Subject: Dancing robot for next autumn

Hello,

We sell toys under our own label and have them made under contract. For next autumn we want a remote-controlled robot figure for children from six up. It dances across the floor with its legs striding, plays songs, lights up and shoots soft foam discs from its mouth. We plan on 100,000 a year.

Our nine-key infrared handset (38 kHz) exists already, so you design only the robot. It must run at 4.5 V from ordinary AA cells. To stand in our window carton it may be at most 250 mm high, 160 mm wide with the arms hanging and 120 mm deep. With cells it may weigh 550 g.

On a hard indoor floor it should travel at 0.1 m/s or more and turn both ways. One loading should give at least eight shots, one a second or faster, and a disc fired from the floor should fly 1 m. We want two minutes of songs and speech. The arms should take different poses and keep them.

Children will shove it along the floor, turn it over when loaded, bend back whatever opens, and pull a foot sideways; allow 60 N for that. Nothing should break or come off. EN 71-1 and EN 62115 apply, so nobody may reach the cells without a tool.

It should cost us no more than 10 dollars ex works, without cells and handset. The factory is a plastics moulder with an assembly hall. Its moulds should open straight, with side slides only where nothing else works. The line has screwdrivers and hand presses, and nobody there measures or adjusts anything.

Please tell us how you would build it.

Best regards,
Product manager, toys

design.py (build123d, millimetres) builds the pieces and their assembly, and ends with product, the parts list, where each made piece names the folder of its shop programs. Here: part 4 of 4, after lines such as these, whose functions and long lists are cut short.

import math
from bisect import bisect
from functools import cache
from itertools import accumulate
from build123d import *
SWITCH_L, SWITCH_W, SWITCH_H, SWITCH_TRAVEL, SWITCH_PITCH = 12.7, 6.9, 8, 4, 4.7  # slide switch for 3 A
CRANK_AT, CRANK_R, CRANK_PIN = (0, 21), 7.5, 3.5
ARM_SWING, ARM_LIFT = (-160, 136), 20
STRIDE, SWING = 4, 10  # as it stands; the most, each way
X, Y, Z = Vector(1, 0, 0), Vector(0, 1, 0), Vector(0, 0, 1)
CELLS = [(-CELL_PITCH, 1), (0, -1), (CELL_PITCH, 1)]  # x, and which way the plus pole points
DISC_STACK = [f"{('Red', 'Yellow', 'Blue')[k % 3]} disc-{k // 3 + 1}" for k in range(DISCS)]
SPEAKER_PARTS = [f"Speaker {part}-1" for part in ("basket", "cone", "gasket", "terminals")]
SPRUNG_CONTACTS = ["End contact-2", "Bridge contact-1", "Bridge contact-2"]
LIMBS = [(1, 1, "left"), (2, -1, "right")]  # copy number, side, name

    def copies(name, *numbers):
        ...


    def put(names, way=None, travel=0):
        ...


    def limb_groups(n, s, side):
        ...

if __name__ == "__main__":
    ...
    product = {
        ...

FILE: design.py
        "order": [
            *(group for limb in LIMBS for group in limb_groups(*limb)),
            {"group": "legs", "steps": [put("@left leg"), put("Hip shaft-1", -X, 60), put("@right leg", -X, 50), put(copies("Frame screw", 1, 2), Z, 20)]},
            *({"group": f"contact {k + 1}", "steps": [put(plate), put(f"Contact spring-{k + 1}", Z * up, 8)]} for k, (plate, (_, up)) in enumerate(zip(SPRUNG_CONTACTS, CELLS))),  # soldered away from the plastic
            {"group": "door", "steps": [put("Battery door-1"), put("Door retainer-1", -Y, 8)]},
            {"group": "back", "steps": [put("Torso rear-1"), put(["Switch-1", "Switch lever-1"], -Y, 25), put("Switch screw-1", -Y, 15), put("Door insert-1", Y, 12),
                                        put(["End contact-1", "@contact 1", "@contact 2", "@contact 3"], Y, 22)]},
            {"group": "feed gears", "steps": [put("Gear plate-1"), put(copies("Feed pin", 1, 2, 3), Z, 15), put("Second feed gear-1", Z, 10), put(["First feed gear-1", "Crank gear-1"], Z, 10)]},
            {"group": "rotor", "steps": [put("Rotor-1"), put("Rotor tyre-1", Z, 8)]},
            {"group": "launcher", "steps": [put("Magazine-1"), put(["Motor-3", "Motor shaft-3"], Z, 50), put(["Motor-4", "Motor shaft-4"], Z, 55), put(["@rotor", "Feed pinion-1", "Idler pin-1", "Pusher-1"], -Z, 15), put("Idler-1", -Z, 12),
                                            put("Deck-1", -Z, 12), put("@feed gears", -Z, 15), put(copies("Launcher screw", 1, 2, 3), -Z, 18), put(["Home switch-1", "Home lever-1"], Z, 40)]},
            {"group": "face", "steps": [put("Head front-1"), put(["Eye lens left-1", "Eye lens right-1"], -Y, 20), put("Eye board-1", Y, 35), put(copies("Board screw", 1, 2), Y, 40), put("@launcher", Y, 45), put(["@left ear", "@right ear"], Y, 30)]},
            {"group": "back of head", "steps": [put("Head rear-1"), put(SPEAKER_PARTS, -Y, 45)]},
            put("Torso front-1"), put("Chest lens-1", Y, 35), put(copies("Lens screw", 1, 2), Y, 30), put("Main board-1", Y, 20), put(copies("Board screw", 3, 4, 5), Y, 25),
            put("@face", -Y, 70), put("@back of head", Y, 50), put(copies("Head screw", 1, 2, 3, 4), Y, 45),
            put("@legs", Y, 50),  # the torso is still open behind: the head's five leads and the feet's two are plugged into the main board now
            put(["@left arm", "@right arm"], Y, 35), put("@back", Y, 45), put(copies("Torso screw", 1, 2, 3, 4), Y, 50),
            *(put(name, Z, 60) for name in DISC_STACK), put("Crest-1", Z, 30), put("Hinge pin-1", X, 20),
            put(copies("Cell", 1, 2, 3), Y, 20), {"put": ["@door"], "path": [[0, 0, -1.6], [0, 15, 0]]}, put("Door screw-1", Y, 12)],
        "show": [{"move": {"power": SWITCH_TRAVEL, "left shoulder": -25, "right shoulder": 25, "left arm lift": ARM_LIFT, "right arm lift": ARM_LIFT}, "light": True, "seconds": 0.8},
                 {"move": {"roll": 65, "left hip": -SWING - STRIDE + 1}, "seconds": 0.9},
                 {"move": {"roll": 155, "left hip": SWING - STRIDE - 1}, "seconds": 1.2},
                 {"move": {"roll": 180, "left hip": 0, "rotor": 720}, "seconds": 0.5},
                 {"move": {"feed": 180, "shot": 2 * CRANK_R + 1, "rotor": 1800}, "seconds": 0.6},
                 {"move": {"feed": 360, "shot": 110, "rotor": 2880, "idler": -1080}, "seconds": 0.6},
                 {"move": {"crest catch": 5, "left shoulder": 0, "right shoulder": 0, "left arm lift": 0, "right arm lift": 0}, "seconds": 0.5}, {"move": {"crest": 110}, "seconds": 0.8}, {"move": {"crest": 0}, "seconds": 0.7}],
        "spec": {"size": [143, 100, 220], "grams": 400, "volts": 4.5},
    }
